We want to build an automatic dicing saw for university labs and small chip houses. They saw a few 200 mm wafers a day, and the big fully loaded machines are too much for them. Someone lays a taped wafer in its frame on the machine and lines it up by eye, and from there the saw cuts it into dies by itself. Think about 100 machines a year, middle price. We're a small machine builder: we cut, fold and machine in house and buy rough parts from a jobbing foundry. There's no budget for press tools or big moulds, and only two fitters to put it together.

Fixed things: the standard 200 mm film frame (bore 250, flats 276, outside 296, 1.2 thick) and standard hub blades, 55.56 mm across with a 19.05 bore. The blade must run at 30,000 rpm or more. Cuts have to land within 5 microns of where they should, anywhere on the wafer. A wafer of 5 mm dies, fed at 50 mm/s, should take no more than 12 minutes. After a blade change the saw has to find the cutting height itself. Labs have 200 V three-phase at 20 A, air at 6 bar, deionised water at 3 bar, chilled water, an exhaust hose for a 76 mm pipe and a drain for a 38 mm pipe.

It has to roll through a 950 mm door, take no more than 1.4 m of depth including the pipe ends, and weigh under 700 kg, because lab floors are what they are. Everything round the blade gets soaked with water and silicon slurry, and none of that may reach the drives. The cover over the blade must stay locked until the blade has stopped. If the power goes, the blade must not sink into the wafer. Blades get changed from the front.

The designer's answer:

**What the wafer and blade ask for**

The blade must reach every street of a 200 mm wafer in two directions, so each horizontal axis needs 200 mm plus run-in. A 0.8 mm cut with a 27.8 mm blade radius has a half chord of √(2 × 27.8 × 0.8) = 6.7 mm, so feed needs at least 107 mm either side of the wafer's centre.

The forces are small: 80 N across the blade, 100 N from a hand smoothing the tape. Position is the hard part. Five microns is what a 200 mm steel screw grows by in about 2 degrees.

**Which side moves**

The chuck could do both horizontal moves under a fixed spindle. Its 286 mm seat plus 228 mm of index would need 514 mm of wet chamber. The chamber is 398 mm deep when the chuck only feeds sideways. That is 116 mm more to seal and rinse, and the cover over the drives would have to fold two ways in slurry.

So the light, fast move goes to the chuck, and the slow moves go to the spindle. The chuck feeds across the machine through 415 mm, under the blade and out to an open loading station on the right. The spindle stands on a column behind a wall. It indexes 228 mm front to back and plunges 33 mm.

A camera microscope rides on the same column. It doesn't follow the plunge, so it has a focus slide of its own, set by hand.

**A spindle for 40,000 rpm**

I choose 40,000 rpm to leave margin over 30,000. Ball bearings of 20 mm bore have a mean diameter of about 31 mm, which gives 1.24 million mm/min. That is hard on grease, and wear would show as chipped dies.

I use air bearings instead: a 30 mm hardened stainless shaft in one bronze sleeve with five journals. The bore is 30.03 −0.006 and the shaft 30 ±0.003, so the radial gap stays between 10.5 and 16.5 microns. An 800 W built-in motor gives 800 / 4190 = 0.19 N m.

The 64 mm barrel has a larger radius than the blade and would touch the wafer first. Its underside is therefore cut flat 25 mm below the axis, which leaves 2.8 mm over the chuck when the blade touches it.

The spindle is clamped in its motor case, 305 mm behind the blade. Stainless grows about 16 microns per metre and degree, so the blade would move 5 microns for each degree. Coolant therefore runs round three of the journals as well as the motor.

**Holding the street**

All three linear axes use size 20 profile rails and 16 mm ball screws. Feed has a 200 W servo and a 10 mm lead, for smooth cutting and a 300 mm/s return. Index and plunge only step between cuts, so steppers with a 5 mm lead do. Index reads a linear scale with 0.1 micron resolution, which takes the screw's growth out of the result.

A worm gear for rotation would bring backlash. A torque motor on a crossed roller bearing with a 21-bit encoder resolves 2π / 2²¹ × 100 mm = 0.3 microns at the wafer's edge.

Base, index bed and column are grey iron, which damps better than a steel weldment and suits the foundry. The base stands on rubber pads in a welded tube frame.

The wafer lies on a porous ceramic disc, 197 mm across. Open vacuum grooves would leave small dies unsupported.

**Slurry on one side, drives on the other**

A stainless pan and wall shut off the drives. The feed slot has a 28 mm coaming and two fabric bellows. Where the barrel passes the wall, a floating acetal plate follows it up and down, and a rubber wiper strips it. A float switch shuts the water valves if the drain blocks. The drives and their terminals sit in a steel box with a sealed roof; the main breaker and line filter are high up behind the wall.

**Finding zero, stopping and staying up**

A small current runs from a brush through shaft, blade and chuck. The blade sinks until it touches the chuck's metal rim, and that sets zero.

The lid's bolt is shot by a spring, and its solenoid draws it back only when the key is off and the inverter reports standstill. The rotor stores about 2 kJ, which a 3 kJ braking resistor can take.

If the air fails, a 5 litre receiver falling from 5.5 to 2.5 bar gives 15 litres. At 2 litres a second that floats the shaft for 7.5 s. I expect the spindle to stop in 5 s.

The plunge motor has a 1 N m spring brake. Through the 5 mm lead it holds 2π × 1 / 0.005 = 1,260 N against roughly 300 N of hanging weight.

**Making a hundred a year**

Sheet parts are laser-cut and folded, so they need no tools of their own. They are mostly steel outside and stainless where it is wet. The three large iron parts and the aluminium microscope arm are sand-cast with draft, then milled where other parts seat. Motor brackets and slides are milled from bar or plate, and spindle parts are turned and ground. The keyboard bezel and microscope cover are printed in nylon. The lid is acrylic, cut flat and bent hot.

Rails, screws, motors, drives, bellows, valves, optics, hinges and castors are bought.

**Two fitters, one order**

The frame is welded and painted, then gets its castors, receiver and electrical plate. The base slides in from the front and the index bed from the rear. Feed and index axes follow, then the column with its plunge axis already on it. Dowel holes are reamed through both parts only after squaring. Pan and wall go in as one unit, then the rotary unit, the spindle from behind, the microscope and the chuck. Piping, console, hood, lid and lift-off panels come last.

**Check against the brief**

- Door, 950 mm: met, 863 mm over the panel pulls.
- Depth, 1.4 m: met, about 1,261 mm from drain pipe to splash cover.
- Mass, 700 kg: adding up the pieces gives about 620 kg. To be weighed. Much of the iron lies toward the back, so at 700 kg I estimate 220 kg on each rear castor, and they are rated for 250. Where the floor is so uneven that one lifts, two in diagonal take up to 350 kg each. That is too much, so castors rated for at least 350 kg each must replace them, which may raise the machine. Until then it may roll on level floors only.
- Frame and blade: met. The frame, 250 mm inside, lies on a seat from 240 to 286 mm across, and the blade's 19.05 mm bore on a 19.044 mm spigot.
- Wafer coverage: met. Index reaches 116 and 112 mm either side of centre, against 100; feed reaches 140 mm on its shorter side, against 107.
- Speed, 30,000 rpm: 40,000 by design. The first critical speed is estimated at 46,000, a thin margin, to be tested.
- Five microns: to be tested. The scale lies 195 mm below the cut, so each arcsecond of pitch costs about 1 micron, and the coolant must hold its temperature within a fraction of a degree.
- Twelve minutes: 82 cuts at about 6 s make 8.2 minutes. To be tested.
- Finding the height: provided; its repeatability is to be tested.
- Cutting by itself: the controller board commands all axes, spindle and water, but its software isn't shown yet and has to be tested.
- Supplies: met for power, exhaust and drain, with 5 + 2 × 2.8 + 4 = 14.6 A behind a 15 A breaker, against 20 A, a 76 mm and a 38 mm pipe. The spindle wants 5.5 bar, so filter, valves and hoses may lose only 0.5 bar of the lab's 6: to be tested. Whether 3 bar brings the nozzles enough water has to be worked out. The spindle takes 1.5 litres of coolant a minute from a separate chiller; the buyer must say whether the lab's chilled water can feed it.
- Dry drives: not met yet, and to be tested with spray. The microscope's arm passes the wall with an open gap of 3 to 10 mm round it and no seal, which is the likeliest leak. A rubber wiper on the wall must close it, and its drag must be tested against the five microns. At the front end of index the arm cover's rear screws would run into it, so they need another place. The arm is hollow and open at the back, so the cable slots in its front must be sealed too. At the right end of travel the short bellows is 82.5 mm long, against a minimum of 80.
- Locked cover: met for the lid in normal running. Whether one fault in the standstill signal could free its bolt has still to be worked out. And the lid's right side must let the chuck pass. With the chuck away, the opening down to the bellows is 113 mm high, and the blade's centre is only 114 mm inside. An arm could reach it, so this needs a further guard before sale: a second cover, over the loading station, switched and locked like the lid. Each loading then waits about 5 s for the blade to stop, and cuts the axis drives' power as well. The tape covers the chuck's rim by then, so it must be tested whether the plunge axis keeps its cutting height.
- No sinking without power: not met yet. The brake holds the weight by calculation. How far the blade drops before it bites is to be tested. To prevent any drop, a gas spring must lift more than the hanging weight, even when it is cold and has lost some gas, and the plunge motor must then push against it. Its force and place have still to be worked out.
- Blade change from the front: met, as the nut faces forward and the 55.56 mm blade passes the guard's 60 mm opening, though guard cover, detector and nozzle block must come off first.
- Price: not costed.
- A hundred a year: two fitters have 2 × 260 / 100 = 5.2 fitter-days for each machine, before holidays. The first build must show whether that is enough.

Three more weak spots. At the plunge axis's lower stop the barrel clears the chuck by only 1 mm, so it must be worked out how far the buffer gives there, and the stop raised if that is more. And the side panels have no switch, so the breaker must be off before one is lifted. Their magnets alone give way to a hand, so screws that only a tool undoes must hold them, and also the rear panel and front cover, which hang the same way. Where in the frame these screws go has still to be worked out. Below the rear panel the machine is open, and a hand can reach the moving index axis from behind, so a screwed-on mesh must cover it there. Drain pipe, cord and hoses cross its place, and no arm may get round it past the base, so its outline has still to be worked out.

The model that follows still lacks the castors, arm seals, second cover, gas spring, panel screws and rear mesh. All six hold up its release: the arm seals and gas spring for the brief's sake, the others because someone could be hurt.

design.py (build123d, millimetres) builds the pieces and their assembly, and ends with product, the parts list, where each made piece names the folder of its shop programs. Its other words: bodies: what moves as one, the first standing still; joins: how the copies of a body hold; joints: a tree, each at 0 in the pose drawn; after: joints that move first; holds_by: the pair that keeps a setting, or hand, or load; stops: copies that meet at the end of a range; loops: pins that close a linkage; couples: gears, screws, belts and cables; order: each copy with the way it comes from, and how far; show: about six seconds of the product at work; comes_out: pulls right out; along: threaded on before the wire is fixed; beside: lies by the product; slings: cloth or cord fast to two bodies; yearly: how many are made in a year; spec: the ratings, loads, sizes and flows of such a product; drives: what moves each axis; tools: tool points with their payload; unit: two parts of one bought reducer or screw; harnesses: wires and cables with their ends, holds and runs, cut to length; tolerances: datums, sizes and fits that matter, by piece. Part 1 of 10:

FILE: design.py
"""Automatic dicing saw for 200 mm wafers.

x runs from the rear panel to the operator, y from the operator's left to right.
The saw's X axis (feed) lies along y, its Y axis (index) along x.
"""
import itertools
import math
from typing import NamedTuple

from build123d import *


X, Y, Z = Vector(1, 0, 0), Vector(0, 1, 0), Vector(0, 0, 1)
CUT, KEEP = Mode.SUBTRACT, Mode.INTERSECT
LEFT, RIGHT = SIDES = (-1, 1)
BELOW, ABOVE = SIDES


# ---------------------------------------------------------------- Places
# A name that ends in _AT is where a piece's origin lies. One that ends in _SEATS lists screws:
# each origin is under a head, with z out of the work, and every piece that they pass is drilled from it.

def axes(origin, x, z):
    return Location(Plane(origin, x_dir=x, z_dir=z))


def facing(way, spots):
    return [axes(spot, Y if abs(way.X) > 0.5 else X, way) for spot in spots]


def grid(*values):
    return list(itertools.product(*(v if isinstance(v, (tuple, list)) else (v,) for v in values)))


def pair(half, middle=0):
    return middle - half, middle + half


def circle(pcd, count, z, start=0):
    return [Rot(0, 0, start + 360 * k / count) * Pos(pcd / 2, 0, z) for k in range(count)]


def within(homes, places):
    return [home * place for home in (homes if isinstance(homes, list) else [homes]) for place in places]


def raised(seats, by):
    return [seat * Pos(0, 0, by) for seat in seats]


def behind(seats, thick):
    """Places on the far side of something this thick, looking the other way."""
    return [seat * axes((0, 0, -thick), X, -Z) for seat in seats]


def tan(degrees):
    return math.tan(math.radians(degrees))


# ---------------------------------------------------------------- Sizes: fasteners
CLEAR = {3: 3.4, 4: 4.5, 5: 5.5, 6: 6.6, 8: 9, 10: 11, 12: 13.5}
COUNTERBORE = {3: 6.5, 4: 8, 5: 10, 6: 11, 8: 15}
G_EIGHTH = 9.728  # pipe thread G1/8
PITCH = {3: 0.5, 4: 0.7, 5: 0.8, 6: 1, 8: 1.25, G_EIGHTH: 0.907, 10: 1.5, 12: 1.75, 20: 2.5}
CORE = {3: 2.5, 4: 3.3, 5: 4.2, 6: 5, 8: 6.8, G_EIGHTH: 8.8, 10: 8.5, 12: 10.2, 20: 17.5}
DRILL_POINT = 118
CAP_HEAD = {3: (5.5, 2.5), 4: (7, 3), 5: (8.5, 4), 6: (10, 5), 8: (13, 6), 10: (16, 8), 12: (18, 10)}  # head, key
BUTTON_HEAD = {3: (5.7, 2), 4: (7.6, 2.5), 5: (9.5, 3)}
SUNK_HEAD, SUNK_DEPTH = 6.72, 1.86  # ISO 10642 M3
DOWEL_D, PLUG_LONG, PLUG_BITE, SMALL_PORT = 8, 2.5, 0.045, 8
TUBE_D, FITTING_HIGH, SMALL_ELBOW_RISE, SMALL_ELBOW_REACH = 6, 19, 10, 18  # push-in fittings
FITTING_MOUTH, SMALL_ELBOW_MOUTH = Pos(0, 0, FITTING_HIGH), axes((SMALL_ELBOW_REACH, 0, SMALL_ELBOW_RISE), Y, X)
CIRCLIP_GROOVE, CIRCLIP_THICK, CIRCLIP_BACK, CIRCLIP_GAP = 9.6, 1, 1.8, 2.4  # DIN 471 10 x 1, as fitted
CIRCLIP_LUG, CIRCLIP_WIDE, CIRCLIP_HOLE = 3.3, 3, 1.5
RIVET_NUTS = {4: (6, 6, 10.5), 5: (7, 7, 12.5)}  # the hole, where the thread starts, and the length
CLINCH_NUTS = {3: (4.2, 6.3, 1.5), 4: (5.4, 7.9, 2)}  # the hole, and the body's diameter and height
WASHERS = {4: (9, 0.8, 4.3), 5: (10, 1, 5.3)}  # diameter, thickness, bore
GLANDS = {1.5: (1.15, 2), 2: (1.55, 2.65)}  # an O-ring's cord: its groove's depth and width

# ---------------------------------------------------------------- Sizes: cabinet
HALF, FRONT, TOP = 430, 1180, 1200
WALL, PAN_FRONT, KNEE = 660, 1058, 1120  # x of the chamber's wall, its front, and the lower front cover
SKIRT, CONSOLE_FOOT, CONSOLE_CHIN, PAN_FLOOR, BELT, RIM, EAVES = 90, 555, 612, 727, 845, 880, 1186
SHEET, LIP, SEAM, TRIM, CORNER_GAP = 1.5, 15, 3, 22, 0.2
EDGE_BREAK = 0.3  # on the cut edges of panels and tubes that hands meet
CORD_D, FEEDER_D = 18, 10  # mains cord, and the cable from the filter to the drive plate
CORD_BEAD, FEEDER_BEAD = 1.5, 0.8

# ---------------------------------------------------------------- Sizes: frame
BEAM, POST, TUBE_WALL = 50, 30, 3
VENT_D, VENT_FROM_END = 3.5, 35  # in tubes that are welded shut
STAND_OFF = 18  # from the panels' faces to the frame
FRAME_Y = HALF - STAND_OFF
SILL, DECK = 103, 390  # underside of the lower ring, top of the upper one
BEAM_Y, POST_Y = FRAME_Y - BEAM / 2, FRAME_Y - POST / 2
BEAM_IN, POST_IN = FRAME_Y - BEAM, FRAME_Y - POST
SILL_Z, DECK_Z, EAVES_Z = SILL + BEAM / 2, DECK - BEAM / 2, EAVES - POST / 2
REAR_POST_X, MID_POST_X, FRONT_POST_X = STAND_OFF + POST / 2, WALL - SHEET - POST / 2, PAN_FRONT - POST / 2
REAR_LEG_X, FRONT_LEG_X, PLATE_RAIL_X, ROOF_RAIL_X = 245, PAN_FRONT - BEAM / 2, 800, 110
SILL_REAR = REAR_LEG_X - BEAM / 2
REAR_POST_AT, MID_POST_AT, FRONT_POST_AT = ({s: Pos(x, s * POST_Y, DECK) for s in SIDES} for x in (REAR_POST_X, MID_POST_X, FRONT_POST_X))
DECK_RAIL_AT = {s: axes((STAND_OFF, s * BEAM_Y, DECK_Z), Y, X) for s in SIDES}
PLATE_RAILS_AT = facing(Y, grid(PLATE_RAIL_X, -BEAM_IN, (SILL_Z, DECK_Z)))
EAVES_RAILS_AT = facing(X, grid(STAND_OFF + POST, pair(POST_Y), EAVES_Z))
BELT_RAILS_AT = facing(X, grid(STAND_OFF + POST, pair(POST_Y), BELT + POST / 2 + 12))
WALL_RAIL_AT = axes((MID_POST_X, -POST_IN, EAVES_Z), X, Y)
TIE_RAIL_LONG = MID_POST_X - REAR_POST_X - POST
CASTOR_HIGH, CASTOR_PLATE, CASTOR_WHEEL, CASTOR_TRAIL = 93, 90, 65, 22
CASTORS_AT = [Pos(x, s * (FRAME_Y - CASTOR_PLATE / 2), CASTOR_HIGH) for x in (SILL_REAR + CASTOR_PLATE / 2, PAN_FRONT - CASTOR_PLATE / 2) for s in SIDES]
CASTOR_SEATS = facing(-Z, grid(pair(35), pair(35), -4))
FOOT_HIGH, JACK_BOSS_D = 80, 40
JACK_SPOTS = grid((FRONT_LEG_X, REAR_LEG_X), pair(220))
FEET_AT = [Pos(900, -500, 0), *(Pos(*spot) for spot in JACK_SPOTS[1:])]

# ---------------------------------------------------------------- Sizes: panels
UPPER_LONG, UPPER_HIGH = WALL - TRIM - 2, EAVES - BELT
LOWER_LONG, LOWER_HIGH = PAN_FRONT - SEAM, BELT - SEAM - SKIRT
REAR_WIDE, KNEE_HIGH = 2 * (HALF - LIP - 1), CONSOLE_FOOT - SEAM - SKIRT
UPPER_PANEL_AT = {s: axes((UPPER_LONG / 2, s * HALF, BELT + UPPER_HIGH / 2), X * s, Y * -s) for s in SIDES}
LOWER_PANEL_AT = {s: axes((LOWER_LONG / 2, s * HALF, SKIRT + LOWER_HIGH / 2), X * s, Y * -s) for s in SIDES}
REAR_PANEL_AT = axes((0, 0, BELT + UPPER_HIGH / 2), Y, X)
FRONT_COVER_AT = axes((KNEE, 0, SKIRT + KNEE_HIGH / 2), -Y, -X)
TOP_JOINT, TOP_JOINT_GAP = 42, 0.5  # the top cover's two sheets meet over its stiffener
TOP_SHEETS_Y = (-HALF, TOP_JOINT - TOP_JOINT_GAP / 2), (TOP_JOINT + TOP_JOINT_GAP / 2, HALF)
TOP_COVERS_AT = [axes((WALL / 2, sum(span) / 2, TOP), X, -Z) for span in TOP_SHEETS_Y]
TOP_COVER_SEATS = facing(-Z, grid((130, 545), pair(POST_Y), EAVES - TUBE_WALL))
STIFFENER_AT, STIFFENER_LONG = Pos(40, TOP_JOINT, TOP - SHEET), 596
PULL_LONG, PULL_HIGH, PULL_SPAN, PULL_Z = 98, 24, 578, 640
PULL_SPOTS = [Pos(x, PULL_Z - SKIRT - LOWER_HIGH / 2) for x in pair(PULL_SPAN / 2)]
HOOK_WIDE, HOOK_THICK, HOOK_REACH = 20, 2, 11
UPPER_HOOKS_AT = [axes((x, s * FRAME_Y, BELT), Y * s, Z) for s in SIDES for x in pair(UPPER_LONG / 2 - REAR_POST_X - 30, UPPER_LONG / 2)]
LOWER_HOOKS_AT = [axes((x, s * FRAME_Y, SKIRT), Y * s, Z) for s in SIDES for x in pair(200, LOWER_LONG / 2)]
REAR_HOOKS_AT = [axes((STAND_OFF, y, BELT), -X, Z) for y in pair(POST_Y)]
FRONT_HOOKS_AT = [axes((PAN_FRONT, y, SKIRT), X, Z) for y in pair(300)]
HOOKS_AT = UPPER_HOOKS_AT + LOWER_HOOKS_AT + REAR_HOOKS_AT + FRONT_HOOKS_AT
CATCH_IN, CATCH_LOW, CATCH_HIGH, SETTING = 10, 765, 1110, 2  # catches and sensors are set in slots, so far each way
CATCH_Y = FRAME_Y - CATCH_IN
CATCHES_AT = [place for s in SIDES for place in (
    axes((REAR_POST_X + POST / 2, s * CATCH_Y, CATCH_LOW), Y * s, X),
    axes((MID_POST_X - POST / 2, s * CATCH_Y, CATCH_LOW), Y * s, -X),
    axes((FRONT_POST_X - POST / 2, s * CATCH_Y, PAN_FLOOR - 45), Y * s, -X),
    axes((REAR_POST_X + POST / 2, s * CATCH_Y, CATCH_HIGH), Y * s, X),
    axes((MID_POST_X - POST / 2, s * CATCH_Y, CATCH_HIGH), Y * s, -X),
    axes((STAND_OFF + CATCH_IN, s * POST_IN, CATCH_HIGH + 20), -X, Y * -s),
    axes((PAN_FRONT, s * CATCH_Y, CONSOLE_FOOT - 55), Y * s, X),
    axes((STAND_OFF + CATCH_IN, s * POST_IN, CATCH_LOW + 10), -X, Y * -s))]
CATCH_SEATS = within(CATCHES_AT, facing(Z, grid(0, pair(31), SHEET)))
FAN_SIDE, FAN_DEEP, FAN_PITCH, FAN_BORE, GUARD_WIRE = 120, 25, 105, 115, 1.6
FAN_AT = axes((0, 0, 1120), -Y, -X)
FAN_SEATS = facing(Z, grid(pair(FAN_PITCH / 2), pair(FAN_PITCH / 2), GUARD_WIRE))
REAR_WINDOW_Y, REAR_WINDOW_Z = (159, 303), (1013, 1103)
DUCT_NOTCH_Y, DUCT_NOTCH_Z = -286, (968, 1078)
TOWER_AT, POLE_D, POLE_HIGH, TOWER_D, TOWER_BODY, TIER = Pos(72, 358, TOP), 22, 312, 27, 116, 40
TOWER_HOLE, TOWER_PLATE, TOWER_THREAD = 18.5, 4, 12
GROMMET_AT, GROMMET_HOLE = Pos(414, 335, TOP), 40
MONITOR_AT = Pos(200, 68, TOP)
MONITOR_WIDE, MONITOR_Z, MONITOR_CASE, MONITOR_DEEP = 415, (8, 378), 290, 338
SCREEN_WIDE, SCREEN_HIGH, SCREEN_Z, SCREEN_CROWN = 335, 255, 216, 800

# ---------------------------------------------------------------- Sizes: linear axes
CHUCK_X, CHUCK_Y, BED_Y = 838, 210, 20
RAIL_SEAT, RAIL_HIGH, RAIL_PITCH, CARRIAGE_HIGH, TABLE_THICK = 10, 17.5, 60, 30, 18  # heights count from the screw's axis
TABLE_UNDER = RAIL_SEAT + CARRIAGE_HIGH
TABLE_TOP = TABLE_UNDER + TABLE_THICK
BRACKET_FOOT, SUPPORT_FOOT, SUPPORT_FACE, COUPLING_END = -35, -25, -19, -78
NUT_LONG, BUFFER_D, BUFFER_HIGH, BUFFER_PIN_D, BUFFER_PIN_LONG = 40, 18, 25, 12, 40  # the Y motor's 2150 N bends the hardened pin with 240 MPa
BUFFER_PIN_OVER = BUFFER_PIN_D + 0.025  # pressed into a reamed hole; grey iron bears no more
RAIL_WIDE, DATUM_HIGH = 20, 3  # one rail of each pair lies against a milled edge
NUT_BLOCK_HALF, NUT_BLOCK_FOOT, NUT_BORE, SUPPORT_BORE = 38, -22, 28.05, 36.05
BRACKET_END, BRACKET_HALF, BRACKET_WIDE, BRACKET_FLANGE = -2, 32, 98, 12
SENSOR_WIDE, SENSOR_Y, SENSOR_HIGH, HOME_LEAD = 20, (-42, -12), 10, 25  # they sense the steel nut block


class Motor(NamedTuple):
    face: float  # from the screw's shoulder
    side: float
    flange: float
    pitch: float
    pilot: float
    shaft: float
    reach: float


class Stage(NamedTuple):
    at: Location  # the screw's shoulder: x along the screw, z toward the table
    thread: float
    lead: float
    nut: float
    travel: tuple
    gauge: float
    rail_middle: float
    rail_long: float
    carriages: tuple
    motor: Motor
    home: int  # the end that has a home sensor beside its limit sensor; 0 if the limit serves as both


SERVO = Motor(face=-95, side=60, flange=7.5, pitch=49.5, pilot=50, shaft=14, reach=30)  # 60 flange
STEPPER = Motor(face=-86, side=56.4, flange=5, pitch=47.14, pilot=38.1, shaft=8, reach=21)  # NEMA 23
FEED = Stage(axes((CHUCK_X, -170, 625), Y, Z), 500, 10, 430, (-410, 5), 170, 170, 640, (320, 440), SERVO, 1)
INDEX = Stage(axes((205, BED_Y, 690), X, Z), 320, 5, 23, (-3, 225), 180, 145, 600, (20, 180), STEPPER, -1)
DEPTH = Stage(axes((305, 62, 990), -Z, -Y), 120, 5, 21, (-1, 32), 160, 65, 220, (10, 94), STEPPER, 0)
SUPPORT_SEATS = within(axes((SUPPORT_FACE - 10, 0, 0), Y, -X), circle(44, 4, 0, 45))
NUT_SEATS = within(axes((-10, 0, 0), Y, -X), circle(38, 4, 0, 45))
NUT_BLOCK_SEATS = facing(Z, grid((10, 30), pair(22), TABLE_UNDER + 11))
NUT_NIPPLE_SEAT, GREASE_WAY, GREASE_WAY_D = axes((NUT_LONG, 0, 27), Y, X), Pos(NUT_LONG / 2, 0, TABLE_UNDER), 4  # the gun comes along the screw, under the table's end
BRACKET_SEATS = facing(Z, grid((-70, -20), pair(41), BRACKET_FOOT + BRACKET_FLANGE))
FREE_SUPPORT_SEATS = facing(Z, grid(4, pair(23), 10))
CARRIAGE_SEATS = facing(Z, grid(pair(18), pair(16), CARRIAGE_HIGH + 11))
SENSOR_SEATS = facing(Z, grid(pair(5), -33, 6))


def nut_at(stage):
    return stage.at * Pos(stage.nut, 0, 0)


def tail_at(stage):
    return stage.at * Pos(stage.thread, 0, 0)


def motor_at(stage):
    return stage.at * Pos(stage.motor.face, 0, 0)


def table_at(stage):
    return stage.at * Pos(sum(stage.carriages) / 2, 0, TABLE_UNDER)


def rails_at(stage):
    return [stage.at * Pos(stage.rail_middle, y, RAIL_SEAT) for y in pair(stage.gauge / 2)]


def carriages_at(stage):
    """Their grease nipples look outward."""
    return [stage.at * Pos(x, y, RAIL_SEAT) * Rot(0, 0, turn) for x, turn in zip(stage.carriages, (180, 0)) for y in pair(stage.gauge / 2)]


def sensors_at(stage):
    low, high = stage.travel[0] + 1, stage.travel[1] + NUT_LONG - 1
    home = {-1: [low + HOME_LEAD], 0: [], 1: [high - HOME_LEAD]}[stage.home]
    return [nut_at(stage) * Pos(x, 0, BRACKET_FOOT) for x in (low, high, *home)]


def buffers_at(stage):
    ends = stage.travel[0] - BUFFER_D / 2, stage.travel[1] + NUT_LONG + BUFFER_D / 2
    return [nut_at(stage) * Pos(x, 35, BRACKET_FOOT + BUFFER_HIGH) for x in ends]


def rail_seats(stage):
    count = int((stage.rail_long - 14) // RAIL_PITCH) + 1
    return [Pos((k - (count - 1) / 2) * RAIL_PITCH, 0, 9) for k in range(count)]


def motor_seats(motor):
    return facing(-X, grid(-motor.flange, pair(motor.pitch / 2), pair(motor.pitch / 2)))


def common_parts(stage):
    """The parts that all three axes have alike, and their places."""
    nut, tail, buffers, sensors = nut_at(stage), tail_at(stage), buffers_at(stage), sensors_at(stage)
    return {"Rail screw": within(rails_at(stage), rail_seats(stage)), "Carriage screw": within(carriages_at(stage), CARRIAGE_SEATS),
            "Nut block": [nut], "Nut screw": within(nut, NUT_SEATS), "Nut block screw": within(nut, NUT_BLOCK_SEATS), "Nut nipple": [nut * NUT_NIPPLE_SEAT],
            "Bracket screw": within(stage.at, BRACKET_SEATS), "Fixed support": [stage.at], "Fixed support rings": [stage.at], "Fixed support screw": within(stage.at, SUPPORT_SEATS),
            "Free support": [tail], "Free support bearing": [tail], "Circlip": [tail * axes((8.05, 0, 0), Y, X)], "Free support screw": within(tail, FREE_SUPPORT_SEATS),
            "Buffer": raised(buffers, -BUFFER_HIGH), "Buffer pin": raised(buffers, -BUFFER_PIN_LONG), "Axis sensor": sensors, "Sensor screw": within(sensors, SENSOR_SEATS)}


AXIS_PARTS = {"X": common_parts(FEED), "Y": common_parts(INDEX), "Z": common_parts(DEPTH)}
ON_AXES = {name: [place for parts in AXIS_PARTS.values() for place in parts[name]] for name in AXIS_PARTS["X"]}


# ---------------------------------------------------------------- Sizes: castings
BASE_X, BASE_Z, BASE_HALF, BASE_TAIL, BASE_FLARE = (25, 1000), (420, 590), 370, 160, 30
BASE_WALL, BASE_DECK, BASE_PAD, BASE_LUG, DRAFT = 12, 20, 3, 25, 1
IRON_STOCK, ALLOY_STOCK, SPOT_FACE, ROOT, PAD_ROOT, BASE_RIB = 5, 3, 2, 5, 2.5, 10
IRON_CHAMFER = 1.5  # on the milled edges that lie open in the rear bay
BASE_AT = Pos(BASE_X[0], BED_Y, BASE_Z[0])
ISOLATOR, BOLT_SHOULDER, ISOLATOR_BUSH_D, ISOLATOR_FLANGE = 10, 16, 21, 5  # the base touches only rubber
REAR_LUG_HALF, FRONT_LUG_HALF = 325, 300
BASE_SPOTS = grid(REAR_LEG_X, pair(REAR_LUG_HALF, BED_Y)) + grid(FRONT_LEG_X, pair(FRONT_LUG_HALF))
BASE_SEATS = [Pos(*spot, BASE_Z[0] + BASE_LUG) for spot in BASE_SPOTS]
EYE_HALF = 112
BASE_EYES = [eye for x, way in zip(BASE_X, (-X, X)) for eye in facing(way, grid(x - 3 * way.X, pair(EYE_HALF, BED_Y), BASE_Z[0] + 72))]  # M20, for lifting
BED_LONG, BED_HALF, BED_FLANGE, BED_FLOOR, RIDGE = 627, 150, 27, 45, 44
BED_AT = Pos(BASE_X[0], BED_Y, BASE_Z[1])
BED_SEATS = within(BED_AT, facing(Z, grid((65, 315, 565), pair(132), BED_FLANGE)))
BED_TOP = INDEX.at.position.Z + RAIL_SEAT - BASE_Z[1]
BED_DOWELS, BED_EYES = ([BED_AT * Pos(x, s * y, BED_FLANGE + SPOT_FACE) for x, y in ((190, 134), (440, -134))] for s in (1, -1))
SCALE_RANGE, SCALE_LONG, SCALE_PITCH, SCALE_HIGH, SCALE_DEEP = 240, 378, 355, 28, 18
READER_LONG, READER_DEEP, READER_Z, READER_PLATE, SADDLE_LEFT = 56, 19, (-31, -15), 6, -118  # the head hangs under the scale, whose lips look down
SCALE_OFF, SCALE_DROP = 6, 15  # from the saddle's side, and from the rails' seat
READER_AT, READER_FACE = BED_AT * Pos(240, SADDLE_LEFT - SCALE_OFF, BED_TOP - SCALE_DROP), -READER_DEEP - READER_PLATE
SCALE_AT = READER_AT * Pos(sum(INDEX.travel) / 2, 0, 0)
SCALE_SEATS = facing(-Y, grid(pair(SCALE_PITCH / 2), -SCALE_DEEP, -3))
READER_SEATS = facing(-Y, grid(pair(20), READER_FACE, sum(READER_Z) / 2))
READER_FOOT_Z = SCALE_DROP + CARRIAGE_HIGH, SCALE_DROP + CARRIAGE_HIGH + TABLE_THICK
READER_PLATE_SEATS = facing(-Y, grid(pair(16), READER_FACE, sum(READER_FOOT_Z) / 2))
COLUMN_LONG, COLUMN_HIGH, COLUMN_FOOT, COLUMN_BACK, COLUMN_WALL = 220, 337, 20, 190, 12
COLUMN_AT = table_at(INDEX) * Pos(0, 0, TABLE_THICK)
COLUMN_SEATS = within(COLUMN_AT, facing(Z, grid((-100, 0, 100), (14, COLUMN_BACK + 16), COLUMN_FOOT)))
COLUMN_WIDE, COLUMN_LEAN, COLUMN_SCREW_Y = COLUMN_BACK + 30, 6, DEPTH.at.position.Y - BED_Y
COLUMN_DOWELS = within(COLUMN_AT, facing(Z, grid(pair(70), COLUMN_BACK + 16, COLUMN_FOOT + SPOT_FACE)))
COLUMN_SLING, CHANNEL_HALF = axes((COLUMN_LONG / 2, 113, 280), Y, X), (DEPTH.gauge - RIDGE) / 2

# ---------------------------------------------------------------- Sizes: theta unit and chuck
THETA_AT = Pos(CHUCK_X, CHUCK_Y, FEED.at.position.Z + TABLE_TOP)
LEVEL_THICK, THETA_D, BEARING_Z, BEARING_HIGH, NECK_TOP = 12, 124, 92, 15, 152  # above the X table
BEARING_TOP, BEARING_BORE, BEARING_PITCH_D, BEARING_D, BEARING_SHOULDER_D, BEARING_SOCKET = BEARING_Z + BEARING_HIGH, 55, 85, 120, 92, 4
THETA_FLANGE_D, THETA_FLANGE, LEVEL_BOSS_D, LEVEL_SPIGOT = 78, 10, 32, 3
STATOR_D, STATOR_Z, ROTOR_BORE, ENCODER_Z, ENCODER_BORE, UNION_D, VACUUM_BORE = 85, (55, 78), 42, (28, 36), 30, 12, 5
LEVEL_D, LEVEL_BOSS, THETA_BORE, NECK_D, NECK_SOCKET = 166, 24, 80, 50, 8
JACKING_SEATS, LEVEL_SEATS = (circle(144, 3, LEVEL_THICK, start) for start in (8, 22))  # push and pull, side by side under the chuck base's key holes
UNION_SEAL_Z, NECK_SEAL_Z, SUMP_D, SUMP_Z, NECK_BORE, NECK_BORE_DEEP = 17, NECK_TOP - 3.5, 10, (3, 10), 12, 100
UNION_PORT = axes((-THETA_D / 2 - 1, 0, LEVEL_THICK / 2), -Y, -X)  # M5, for the vacuum hose
THETA_HOUSING_SEATS = within(Rot(180, 0, 0), circle(108, 4, -6, 45))
OUTER_RING_SEATS = circle(105, 8, BEARING_TOP - 5.5)
INNER_RING_SEATS = circle(65, 8, BEARING_TOP + THETA_FLANGE)
CHUCK_BASE_SEATS = circle(34, 4, NECK_TOP + 10, 45)
CHUCK_AT = Pos(CHUCK_X, CHUCK_Y, RIM)
POROUS_D, POROUS_THICK, CHUCK_LAND, CHUCK_D, CHUCK_THICK = 197, 6, 208, 244, 25  # wafer chuck 200
LOBE_D, LOBE_GAP, FRAME_DROP, FRAME_PLATE, LOBE_THICK = 286, 39, 6, 3, 5  # seat of the film frame 200
CHUCK_BASE_D, CHUCK_SPIGOT, CHUCK_PIN_X, KEY_HOLE = 190, 60, -70, 7
PULL_STUDS_AT, PULL_STUD_FLATS, PULL_STUD_LONG, PULL_STUD_THREAD = within(circle(148, 3, -CHUCK_THICK, 75), [Rot(180, 0, 0)]), 10, 12, 7
PULL_NECK_D, PULL_NECK_END, PULL_SCREW_LONG, CONE_TIP = 5, 8, 10, 1.25
PULL_SCREW_SEATS = within(PULL_STUDS_AT, [axes((PULL_NECK_D / 2 + CONE_TIP / 2 + PULL_SCREW_LONG, 0, PULL_NECK_END), Y, X)])
GROOVE_WIDE, GROOVE_DEEP, CHUCK_GROOVES, SEAT_SEAL_D, SEAT_SEAL_WIDE = 4, 1.5, (40, 88, 136, 184), 72, 3  # vacuum
QUARTERS = [Rot(0, 0, 90 * k) for k in range(4)]
FRAME_PLATE_SEATS, FRAME_PIN_SPOTS, MAGNET_SPOTS = ([Rot(0, 0, a) * Pos(r, 0, -FRAME_DROP) for a in pair(half, 45)] for r, half in ((133, 24.5), (133, 18.5), (130, 14)))
BELLOWS_WIDE, BELLOWS_Z, BELLOWS_FOLD, BELLOWS_FOLDS, BELLOWS_BAND = 332, (731, 800), 20, 20, 27
COVER_LONG, COVER_TOP, COVER_THICK, COVER_HOLE, COLLAR_WALL, POST_FLATS = 230, 804, 2, 160, 5, 12
TABLE_COVER_AT = axes((CHUCK_X, CHUCK_Y, COVER_TOP), X, -Z)
COVER_SPOTS = grid(pair(90), pair(63))
COVER_SEATS = [Pos(CHUCK_X + x, CHUCK_Y + y, COVER_TOP) for x, y in COVER_SPOTS]
COVER_POST_HIGH = COVER_TOP - COVER_THICK - THETA_AT.position.Z
BELLOWS_STUDS = facing(-Y, grid((-151, -50, 50, 151), 0, 56) + grid(pair(151), 0, 8))
BELLOWS_FLANGE, STUD_LONG = 4, 6

# ---------------------------------------------------------------- Sizes: wet chamber
PAN_HALF, WELL_HALF, WELL_LONG, COAMING_HIGH = 414, 125, 620, 28
PAN_IN = PAN_HALF - SHEET
PAN_AT = Pos((WALL + PAN_FRONT) / 2, 0, PAN_FLOOR)
WALL_HIGH = EAVES + SHEET - PAN_FLOOR
WALL_AT = axes((WALL, 0, PAN_FLOOR + WALL_HIGH / 2), -Y, -X)
WALL_SEATS = facing(Z, grid(WALL - 13, (-330, 0, 330), EAVES + SHEET)) + facing(X, grid(WALL, pair(POST_Y), 760))
WALL_GROMMETS_AT = facing(X, [(WALL, -345, 1105), (WALL, -262, 1130)])
BELLOWS_LONG = {s: PAN_IN - s * CHUCK_Y - COVER_LONG / 2 for s in SIDES}
BELLOWS_AT = {LEFT: Pos(CHUCK_X, -PAN_IN, BELLOWS_Z[0]), RIGHT: Pos(CHUCK_X, CHUCK_Y + COVER_LONG / 2, BELLOWS_Z[0])}
PAN_FLANGES_AT = [axes((CHUCK_X, s * PAN_IN, BELLOWS_Z[0]), X * -s, Z) for s in SIDES]
TABLE_FLANGES_AT = [axes((CHUCK_X, CHUCK_Y + s * COVER_LONG / 2, BELLOWS_Z[0]), X * s, Z) for s in SIDES]
PAN_NUT_SEATS = within(within(PAN_FLANGES_AT, BELLOWS_STUDS), [Pos(0, 0, SHEET)])
BELLOWS_SEATS = within(within(TABLE_FLANGES_AT, BELLOWS_STUDS), [Pos(0, 0, COVER_THICK)])
DRAIN_D, DRAIN_WALL, DRAIN_FALL, DRAIN_LONG, HOSE_LONG, HOSE_LAP, HOSE_STRETCH, OUTLET_X = 38, 3.5, 3, 820, 250, 25, 0.045, 1025
DRAIN_AT = Pos(-78, POST_IN - DRAIN_D / 2, 620) * Rot(0, -DRAIN_FALL, 0)
DOWNHILL = -Plane(DRAIN_AT).x_dir
HOSE_AT = DRAIN_AT * Pos(DRAIN_LONG - HOSE_LAP, 0, 0)
OUTLET_AT = Pos(OUTLET_X, DRAIN_AT.position.Y, PAN_FLOOR)
FLOAT_AT, FLOAT_STEM = Pos(1033, 290, PAN_FLOOR + SHEET), 12  # it opens 12 below the coaming's edge
SADDLES_AT = [DRAIN_AT * axes((x - DRAIN_AT.position.X, DRAIN_D / 2, 0), X, -Y) for x in (REAR_POST_X, MID_POST_X)]
SADDLE_SEATS = {d: facing(Z, grid(0, pair(d / 2 + 11), SHEET)) for d in (DRAIN_D, CORD_D, FEEDER_D)}
DUCT_D, DUCT_WALL, DUCT_OUT, DUCT_FLANGE = 76, 4, 32, 5
DUCT_AT = Pos(STAND_OFF, -343, 1014)
DUCT_SEATS = facing(-X, grid(STAND_OFF - DUCT_FLANGE, -POST_Y, pair(28, DUCT_AT.position.Z)))
HOOD_EDGE, LID_EDGE, LID_THICK, LEAN, BROW = -232, 54, 5, 5.5, 20
SEAL_HALF, SEAL_THICK, SEAL_SQUEEZE = PAN_IN - 2, 5, 0.3
LID_Y, LID_REAR, LID_FOOT = (HOOD_EDGE + 2 + LID_EDGE) / 2, WALL + 5, RIM + SEAL_THICK * (1 - SEAL_SQUEEZE)
BROW_X = PAN_FRONT - (TOP - LID_FOOT) * tan(LEAN)
SLOPE_AT = Pos(PAN_FRONT, 0, LID_FOOT) * Rot(0, -LEAN, 0) * axes((0, 0, 0), Y, X)  # the leaning front of hood and lid
HOOD_AT, LID_AT = Pos(WALL, -HALF, TOP), Pos(LID_REAR, LID_Y, TOP)
HOOD_Y, HOOD_ANGLE, HOOD_SEAL = (HOOD_EDGE - HALF) / 2, 3, 7
HOOD_SEATS = facing(Z, grid(WALL + 12, pair(80, HOOD_Y) + pair(47, HOOD_Y), TOP))
HOOD_ANGLE_SEATS = facing(X, grid(WALL + HOOD_ANGLE, pair(35, HOOD_Y + 10), EAVES_Z))
METERS_AT = [SLOPE_AT * Pos(y, 245, 0) for y in (-383, -358)]
METER_INLET, METER_OUTLET = facing(-Z, grid(0, (-88, 0), -SHEET - 38))
METER_LEAD = axes((0, -44, -SHEET - 30), X, -Z)  # of its low-flow contact
GAUGE_AT, GAUGE_D = SLOPE_AT * Pos(-290, 184, 0), 50
GAUGE_SEATS = circle(60, 3, 2, 90)
HINGE_LONG, HINGE_LEAF, HINGE_KNUCKLE, HINGE_PIN_D, LID_SWING = 65, 3, 8, 5, 111.35  # until it leans on the monitor's bezel
HINGES_AT = [Pos(WALL + HINGE_KNUCKLE / 2, y, TOP + HINGE_KNUCKLE / 2) for y in pair(85, LID_Y)]
HINGE_WALL_SEATS = facing(X, grid(HINGE_LEAF - HINGE_KNUCKLE / 2, pair(22), EAVES_Z - TOP - HINGE_KNUCKLE / 2))
HINGE_LID_SEATS = facing(Z, grid(15, pair(22), HINGE_LEAF - HINGE_KNUCKLE / 2))
HANDLE_AT, HANDLE_PITCH, HANDLE_HIGH = SLOPE_AT * Pos(LID_Y, 67, 0), 100, 48
HANDLE_SEATS = within(HANDLE_AT, facing(-Z, grid(pair(HANDLE_PITCH / 2), 0, -LID_THICK)))
BLANKING_SEATS = facing(Z, grid(pair(10, 890), -110, TOP))  # two screws shut the holes for an optional baffle
LID_NUT_SEATS = behind(BLANKING_SEATS, LID_THICK)
LID_BAR_X, LID_BAR_Y, LID_BAR = (LID_REAR + 3, LID_REAR + 43), (HOOD_EDGE + 6, LID_EDGE - LID_THICK - 4), 4
INTERLOCK_X, INTERLOCK_SIZE, LID_PAD, STRIKER, MAGNET_SUNK = 985, (36, 26, 13), 8, 2, 2  # the switch feels the lid's magnet through the partition
LID_SWITCH_AT = axes((INTERLOCK_X, HOOD_EDGE - SHEET, TOP - 22), X, -Y)
LID_PAD_AT = axes((INTERLOCK_X, HOOD_EDGE + 17, TOP - LID_THICK), X, -Z)
LID_MAGNET_AT = LID_PAD_AT * Pos(0, 0, LID_PAD + STRIKER)
INTERLOCK_SEATS = facing(Z, grid(pair(11), 0, INTERLOCK_SIZE[2]))
LID_MAGNET_SEATS = within(LID_MAGNET_AT * Pos(0, 0, -MAGNET_SUNK), INTERLOCK_SEATS)
LID_SWITCH_SEATS = behind(within(LID_SWITCH_AT, INTERLOCK_SEATS), INTERLOCK_SIZE[2] + SHEET)
LID_LOCK_AT, LOCK_CASE_D, LOCK_CASE_LONG = axes((950, HOOD_EDGE - SHEET, TOP - 52), X, -Y), 26, 55  # its bolt shoots through the partition
BOLT_D, BOLT_OUT, BOLT_STROKE, STRIKER_Y, STRIKER_WIDE = 8, 13, 10, HOOD_EDGE + 5, 30
STRIKER_SEAT = axes((LID_LOCK_AT.position.X, STRIKER_Y + 11, LID_MAGNET_AT.position.Z), X, -Z)  # right over the bolt
LOCK_CASE_SEATS = facing(Z, grid(pair(21), 0, INTERLOCK_SIZE[2]))
LID_LOCK_SEATS = behind(within(LID_LOCK_AT, LOCK_CASE_SEATS), INTERLOCK_SIZE[2] + SHEET)

# ---------------------------------------------------------------- Sizes: spindle (x counts from the blade)
SPINDLE_AT = Pos(725, -60, 938)
BLADE_D, BLADE_BORE, HUB_THICK = 55.56, 19.05, 5  # hub blade on a blade spindle
BARREL_D, BARREL_FLAT, MOTOR_CASE_D, SLEEVE_D, THRUST_D, SLEEVE_PLAY, SHAFT_D, SHAFT_NECK, AIR_GAP = 64, 25, 88, 42, 46, 0.03, 30, 20, 0.015
NOSE, SHOULDER, TAIL, NOSE_CAP, NOSE_SPIGOT, TAIL_CAP, TAIL_SPIGOT = -20, -300, -430, 6, 6, 15, 3
COLLAR_X, COLLAR_D, THRUST_BORE, SHAFT_END, SHAFT_TAIL_D, FLAT_END, RUN_OUT = (-39, -33), 42, 31, -375, 14, SHOULDER + 3, 2
SPACER_X, SPACER_BORE, SPACER_VENT = (COLLAR_X[0] - AIR_GAP, COLLAR_X[1] + AIR_GAP), COLLAR_D + 0.5, pair(1.5, sum(COLLAR_X) / 2)
THRUST_X, SLEEVE_X, SLEEVE_HEAD, THRUST_RIM = (SPACER_X[1], NOSE + 0.1), (-315, SPACER_X[0]), -47, THRUST_D / 2 - 1
JOURNALS, JOURNAL_LONG, JOURNAL_PITCH, JOURNAL_START = 5, 50, 55, -45
JOURNAL_MIDDLES = [JOURNAL_START - JOURNAL_LONG / 2 - JOURNAL_PITCH * k for k in range(JOURNALS)]
# At 5.5 bar each journal gives 19 N a micron, which is 7 at the blade, and the first critical speed is 46,000 rpm; the collar bears 70 N each way.
JOURNAL_BAND, THRUST_BAND, NOSE_BAND = 0.006, 0.008, 0.05  # tolerances of the sizes that set the air films, and of those that leave the thrust bearing proud
JETS, JET_D, JET_LONG, JET_FEED, RESERVOIR_DEEP = 8, 0.4, 1.5, 2.5, 2
THRUST_JETS, THRUST_JET_D, THRUST_JET_R, THRUST_FEED_X, THRUST_FEED_SLANT = 12, 0.5, 18, -27.5, 20
JET_ROWS, COOLED_X = sorted(row for middle in JOURNAL_MIDDLES for row in pair(19, middle)), JOURNAL_MIDDLES[::2]
HEAD_VENT_X, VENTS_X = -43, [middle - JOURNAL_PITCH / 2 for middle in JOURNAL_MIDDLES[:-1]]
AIR_GROOVE, VENT_GROOVE, COOLANT_GROOVE, THRUST_SEALS_X = 4, 5, 16, pair(3.5, THRUST_FEED_X)
WINDING_X, WINDING_D, ROTOR_X, SPINDLE_ROTOR_D, SPINDLE_ROTOR_BORE = (-370, -320), 56, (-365, -325), 29.5, 20  # the rotor passes the journals
ROTOR_SEAT = SPINDLE_ROTOR_BORE + 0.03
JACKET_X, JACKET_D, CHANNEL_D, CHANNEL_WIDE = (TAIL + TAIL_SPIGOT, -316), 66, 61, 12
CHANNELS_X, JACKET_SEALS_X = [-333 - 16 * k for k in range(5)], (-322, -409)
TAPER = ((6, -10), (5, 6))  # radius and x at both ends
MOUNT_THREAD, MOUNT_END, MOUNT_FLANGE, MOUNT_SPIGOT, MOUNT_RECESS = 16, 12, 37, BLADE_BORE - 0.006, 10
MOUNT_SEAT, MOUNT_SHOULDER, MOUNT_NOSE, MOUNT_FLATS = axes((9, 0, 0), Y, X), HUB_THICK - 0.3, 17, 13


def endwise(x, radius, angles, way):
    """Places on a face across the spindle; the angles count from +y toward +z."""
    return [Rot(angle, 0, 0) * axes((x, radius, 0), Y, way) for angle in angles]


def crosswise(xs, radius, angles):
    return [Rot(angle, 0, 0) * axes((x, radius, 0), X, Y) for x in xs for angle in angles]


# Air and coolant run forward in galleries, first in the motor case and then in the barrel; spent air returns through the motor.
AIR, COOLANT_IN, COOLANT_OUT = SUPPLIES = 90, 20, 160
EXHAUST, GALLERY_D, GALLERY_R, CASE_GALLERY_R, TRANSFER_X = 115, 4, 27.5, 37.5, JET_ROWS[0]
JET_ANGLES, THRUST_ANGLES = ([360 * (k + 0.5) / count for k in range(count)] for count in (JETS, THRUST_JETS))
TRIM_HOLE = 2.5, 1.5
TRIM_SEATS = crosswise([HEAD_VENT_X], SHAFT_D / 2, JET_ANGLES[::2]) + crosswise([SHAFT_END + 4], SHAFT_TAIL_D / 2, JET_ANGLES[::2])
BARREL_GALLERIES, CASE_GALLERIES = endwise(NOSE, GALLERY_R, (*SUPPLIES, EXHAUST), X), endwise(TAIL, CASE_GALLERY_R, SUPPLIES, -X)
BARREL_CROSSINGS = (crosswise([THRUST_FEED_X, *JET_ROWS[1:]], BARREL_D / 2, [AIR]) + crosswise(COOLED_X, BARREL_D / 2, SUPPLIES[1:])
                    + crosswise([sum(COLLAR_X) / 2, HEAD_VENT_X, *VENTS_X], BARREL_D / 2, [EXHAUST]))
CROSSINGS = [  # drilled from outside to this depth, and plugged
    (BARREL_CROSSINGS, 12), (crosswise([TRANSFER_X], MOTOR_CASE_D / 2, [AIR]), 24), (crosswise([TRANSFER_X], MOTOR_CASE_D / 2, SUPPLIES[1:]), 16.5),
    (crosswise(CHANNELS_X[:1], MOTOR_CASE_D / 2, [COOLANT_IN]) + crosswise(CHANNELS_X[-1:], MOTOR_CASE_D / 2, [COOLANT_OUT]), 12)]
GALLERIES = (BARREL_GALLERIES[:-1], NOSE - TRANSFER_X + 2), (BARREL_GALLERIES[-1:], NOSE - JACKET_X[1] + 1), (CASE_GALLERIES, TRANSFER_X - TAIL + 2)
CROSSING_D = 3
CROSS_PLUGS_AT = [place * Pos(0, 0, -0.1) for places, _ in CROSSINGS for place in places]
NOSE_SEATS = endwise(-8, 26.5, (-25, 45, 135, 205), X)
TAIL_SEATS = endwise(TAIL - TAIL_CAP, 38, (45, 135, 225, 315), -X)
TAIL_PORTS = endwise(TAIL - TAIL_CAP, 35.5, SUPPLIES, -X)
SILENCER_SEAT, BRUSH_SEAT, JACKET_PIN_AT = (endwise(x, r, [angle], -X)[0] for x, r, angle in ((TAIL - TAIL_CAP, 22, 55), (TAIL - TAIL_CAP, 0, 0), (JACKET_X[0], 30.5, 150)))
GUARD_X, GUARD_Y, GUARD_Z, GUARD_STEP, GUARD_BACK, GUARD_COVER = (NOSE + NOSE_CAP, 18), (-50, 52), (-17, 45), -5, -4, 3
GUARD_SEATS = facing(X, grid(GUARD_X[1] + GUARD_COVER, pair(20), 37))
NOZZLE_D, NOZZLE_WALL, NOZZLE_BEND, NOZZLE_TOP, NOZZLE_Y, NOZZLE_Z, NOZZLE_X, NOZZLE_END = 4, 0.5, 8, 10, -41, -22, (-5, 10), 14
NOZZLE_JETS, NOZZLE_JET_D, NOZZLE_AIM, NOZZLE_PLUG = (-12, -4, 4), 1, 30, 6
SHOWER_Y, SHOWER_Z, SHOWER_LEG, SHOWER_DIP = 42, -16.5, 18, 15
NOZZLE_BLOCK_Y = -33
NOZZLE_BLOCK_SEATS = facing(-Y, grid(2, GUARD_Y[0], (26, 35)))
NOZZLE_PORT, SHOWER_PORT = axes((GUARD_X[0], NOZZLE_Y, 15), Z, -X), Pos(0, SHOWER_Y, GUARD_Z[1])  # M5, for the cutting water
DETECTOR_AT, DETECTOR_D = Pos(0.5, 0, BLADE_D / 2 - 2), 8
DETECTOR_EAR = 4
DETECTOR_SEAT = Pos(DETECTOR_AT.position.X, 13, GUARD_Z[1] + DETECTOR_EAR)
CLAMP_X, CLAMP_HALF, CLAMP_BOLT, CLAMP_CROWN, CLAMP_EAR, CLAMP_GAP = (-420, -305), 66, 55, 47, 21, 1
CLAMP_BACK = DEPTH.at.position.Y - TABLE_TOP - SPINDLE_AT.position.Y
CRADLE_SEATS = facing(-Y, grid((-380, -340), CLAMP_BACK - 26, pair(CLAMP_BOLT)))
CLAMP_SEATS = facing(-Y, grid((-407, -318), -CLAMP_EAR, pair(CLAMP_BOLT)))
CRADLE_DOWELS, SMALL_DOWEL_D, SMALL_DOWEL_LONG = facing(Y, grid(-395, CLAMP_BACK, pair(50))), 6, 20
KEY_PIN_AT, KEY_PIN_LONG, KEY_PIN_OUT = crosswise([-395], MOTOR_CASE_D / 2, [0])[0], 10, 4  # it ends in the cradle's keyway, and sets the spindle's roll and reach
SHUTTER_AT, SHUTTER_SIZE, SHUTTER_THICK, SHUTTER_PLAY = Pos(WALL, SPINDLE_AT.position.Y, SPINDLE_AT.position.Z), (132, 152), 8, 0.2
GUIDE_D, GUIDE_LONG, GUIDE_FLANGE, GUIDE_PLAY = 8, SHUTTER_THICK + 2 * SHUTTER_PLAY, 3, 1.5  # the plate floats, since base and wall lie only so true to each other
SHUTTER_SEATS = facing(X, grid(0, pair(54), pair(38, -sum(DEPTH.travel) / 2)))
WIPER_SIDE, WIPER_THICK, WIPER_BITE, WIPER_LIP, WIPER_PLATE = 84, 1.5, 0.3, 3, 2
WIPER_SEATS = facing(X, grid(SHUTTER_THICK + WIPER_THICK + WIPER_PLATE, pair(33), pair(33)))
GUTTER_AT, GUTTER_LONG, GUTTER_WIDE, GUTTER_HIGH = Pos(WALL, SPINDLE_AT.position.Y, 808) * Rot(0, 1.5, 0), 235, 90, 12

# ---------------------------------------------------------------- Sizes: microscope
ARM_AT = Pos(COLUMN_AT.position.X + COLUMN_LONG / 2, 133, 930)
ARM_LONG, ARM_HALF, ARM_FLOOR, ARM_HIGH, ARM_FLANGE, ARM_TONGUE, ARM_SHEET = 299, 73, 20, 187, 15, 357, 1.2
ARM_SEATS = within(ARM_AT, facing(X, grid(ARM_FLANGE, pair(45), (62, 130))))
ARM_NOSE, ARM_WALL, ARM_RIB_Z = ARM_LONG - 2 * ARM_SHEET, 11, (75, 150)
ARM_COVER_DROP, ARM_COVER_LIP = ARM_HIGH - ARM_FLOOR - 1, 12
ARM_COVER_AT = ARM_AT * axes((ARM_LONG / 2 + 1, 0, ARM_HIGH), X, -Z)

ARM_COVER_SEATS = [ARM_AT * axes((x, s * (ARM_HALF + ARM_SHEET), z), X, Y * s) for s in SIDES for x, z in ((ARM_LONG - 11, 30), (ARM_LONG - 11, 62), (25, 62))]
FOCUS_AT = Pos(743, 177, ARM_AT.position.Z + ARM_FLOOR)
FOCUS_LONG, FOCUS_WIDE, FOCUS_HIGH, FOCUS_CAP, FOCUS_TRAVEL, FOCUS_THREAD, FOCUS_FACE = 54, 62, 118, 6, 5, 6, -43
FOCUS_WALLS_X = pair(22)
FOCUS_FOOT_SEATS = facing(-Z, grid(FOCUS_WALLS_X, pair(11), 5 - ARM_FLOOR))
FOCUS_CAP_SEATS = facing(Z, grid(FOCUS_WALLS_X, pair(23), FOCUS_HIGH + FOCUS_CAP))
NIPPLE_SEAT, OIL_HOLE_SEAT = axes((FOCUS_LONG / 2, 0, FOCUS_HIGH + FOCUS_CAP / 2), Y, X), axes((0, FOCUS_WIDE / 2, 6), X, Y)
KNOB_D, KNOB_HIGH, KNOB_BORE, KNOB_SOCKET, FOCUS_FLAT = 33, 17, 6, 13, 2.5
TEE_NECK, TEE_HALF, TEE_DEEP, TEE_PLAY, SLIDE_PLATE = 10, 16, 15, 0.05, (FOCUS_FACE, -FOCUS_WIDE / 2 - 0.5)  # the lock screw takes up the play across the streets
FOCUS_COLLAR_Z = -3.05, -0.05
LOCK_PLATE_X, LOCK_PLATE, LOCK_PLATE_WIDE, LOCK_PLATE_TOP = ARM_AT.position.X + ARM_TONGUE - FOCUS_AT.position.X, 5, 60, 35
LOCK_PLATE_SEATS = facing(X, grid(LOCK_PLATE_X + LOCK_PLATE, (-22, 0, 22), -ARM_FLOOR / 2))
FOCUS_LOCK_AT, LOCK_REACH, LOCK_STUD = axes((LOCK_PLATE_X + LOCK_PLATE, 0, 16), Y, X), LOCK_PLATE_X + LOCK_PLATE - TEE_HALF, 20
SCOPE_AT, SCOPE_HALF, SCOPE_WALL, SCOPE_HIGH = Pos(750, 95, FOCUS_AT.position.Z), 38, 2.5, 110
SCOPE_PROFILE = ((-35, -15), (29, -15), (51, 65, 260), (42, 124), (18, 168), (-35, 168))
SCOPE_SEATS = within(SCOPE_AT, facing(-Y, grid(-22, 22, (25, 90))))
SCOPE_COVER_SEATS = facing(-Y, grid(16, -SCOPE_HALF, (25, 90)))
OBJECTIVE_THREAD, CAMERA_THREAD = 20.32, 25.4  # RMS and C mount
OBJECTIVE_PITCH, CAMERA_PITCH, OBJECTIVE_CORE, CAMERA_CORE, LENS_THREAD = 0.706, 0.794, 19.5, 24.5, 6
SCOPE_X, SCOPE_BORE, SPLITTER, LAMP_Z, LAMP_PLATE, LAMP_THREAD = (-30, 22), 16, 20, 55, 5, 12
LAMP_AT = axes((SCOPE_X[1] + LAMP_PLATE, 0, LAMP_Z), Y, X)
LAMP_SEATS = facing(Z, grid(pair(21), 0, 0))
BLOW_PORT = axes((0, -26, SCOPE_HIGH), -X, Z)  # G1/8: air that blows the water from under the objective
BLOW_JET, BLOW_JET_D, BLOW_JET_LONG, BLOW_GALLERY = Pos(0, -23, 0) * Rot(198, 0, 0), 1.5, 10, SCOPE_HIGH - 6

# ---------------------------------------------------------------- Sizes: console
CONSOLE_AT, CONSOLE_NOSE = Pos(PAN_FRONT, 0, BELT), 18
CONSOLE_IN = HALF - SHEET
CONSOLE_SEATS = facing(X, grid(PAN_FRONT + SHEET, pair(POST_Y), (575, 705)))
DESK_SEATS = facing(-X, grid(PAN_FRONT - SHEET, (-360, -120, 20, 380), 858))
FLAP_Y, FLAP_Z, FLAP_DEEP, FLAP_GAP, FLAP_PIVOT = (-400, 345), (632, 790), 18, 2, 11
PIVOT_D, PIVOT_LONG, PIVOT_FLANGE = 7, 4, 2
FLAP_AT = axes((FRONT, sum(FLAP_Y) / 2, sum(FLAP_Z) / 2), -Y, -X)
FLAP_SEATS = [axes((FRONT - FLAP_PIVOT, y, FLAP_Z[0] + FLAP_PIVOT), X, Y * s) for s, y in zip(SIDES, FLAP_Y)]
FLAP_SWING = 2 * math.degrees(math.atan((FLAP_PIVOT + FLAP_GAP) / FLAP_PIVOT))  # until it lies on the sill
WINDOW_Y, WINDOW_Z, WINDOW_THICK = (-322, -122), (642, 772), 3
RECESS_X, RECESS_Y, RECESS_Z = 1135, (FLAP_Y[0] - FLAP_GAP, FLAP_Y[1] + FLAP_GAP), (622, 798)
RECESS_AT = Pos(RECESS_X, 0, RECESS_Z[0])
RECESS_SEATS = facing(-X, grid(FRONT - 2 * SHEET, (RECESS_Y[0] - 14, RECESS_Y[1] + 14), (640, 780)))
SWITCH_HOLE, SWITCH_DEEP, SWITCH_PITCH = 22.3, 45, 3.5  # 22 mm panel switches, with spring terminals in their backs
SWITCH_BACK, SWITCH_TERMINALS = axes((0, 0, -SWITCH_DEEP), X, -Z), {"button": 4, "knob": 3, "key": 3, "stop": 4}
START_AT, DIMMER_AT, KEY_SWITCH_AT, DISK_AT, FLAP_CATCH_AT = facing(X, [(RECESS_X, y, z) for y, z in ((-272, 728), (-222, 728), (-297, 682), (-205, 655), (-30, 768))])
LATCH_D, LATCH_OUT, LATCH_SOCKET_D = 10, 2.5, 16
LATCH_MOUTH = FRONT - SHEET - RECESS_X - LATCH_OUT
DISK_WIDE, DISK_HIGH, DISK_DEEP = 102, 26, 126
DISK_SOCKETS = [(plug, axes((x, 0, -DISK_DEEP), -X, -Z)) for plug, x in (("IDC 34", -10), ("KK 4", 40))]
DISK_SEATS = facing(Z, grid(pair(57), 0, 2))
CONTROLLER_AT, CONTROLLER_SIZE, BOARD, STANDOFF = axes((RECESS_X, 150, 710), -Y, -X), (280, 140), 1.6, 12 - SHEET
CONTROLLER_SPOTS, STANDOFF_D = grid(pair(133) + pair(44), pair(63)), 5.4
CONTROLLER_FEET = [CONTROLLER_AT * Pos(*spot) for spot in CONTROLLER_SPOTS]
HATCH_SIZE, HATCH_SEATS = (316, 154), within(CONTROLLER_AT, facing(-Z, grid(pair(151), pair(35), -SHEET)))
STOP_AT = Pos(1112, 385, RIM)
KEYBOARD_AT, KEYBOARD_SIZE, BEZEL_THICK, KEY_DROP = axes((1115, 204, RIM), Y, Z), (280, 90), 4, 4
KEY_PITCH, KEY_GAP, KEY_SIZE = 16, 5, (15, 12)
KEY_ROWS = ("gggg ggg bbbbb yyr",  # grey, blue, yellow, red; E is the double key
            "gggg .g. bbbbb yyg",
            "gggg ggg ggggg yyg",
            "ggE. .g. ggggg yyg")
KEYS_AT = KEYBOARD_AT * Pos(0, 0, -KEY_DROP)
KEY_BOARD_SEATS = facing(-Z, grid((-130, 0, 130), pair(38), -KEY_DROP - BOARD))
SPLASH_Y, SPLASH_HIGH, SPLASH_THICK, SPLASH_RIB = (56, 352), 13, 2, 3


def keys_at(colours):
    """The middle of each key of these colours, on the keyboard."""
    spots = []
    for row, letters in enumerate(KEY_ROWS):
        steps = [KEY_GAP if letter == " " else KEY_PITCH for letter in letters]
        for k, letter in enumerate(letters):
            if letter in colours:
                spots.append(Pos(sum(steps[:k]) - sum(steps) / 2 + KEY_PITCH / (1 if letter == "E" else 2), (1.5 - row) * KEY_PITCH))
    return spots


# ---------------------------------------------------------------- Sizes: valve plate and electrics
PLATE = 4  # takes one diameter of an M4 thread
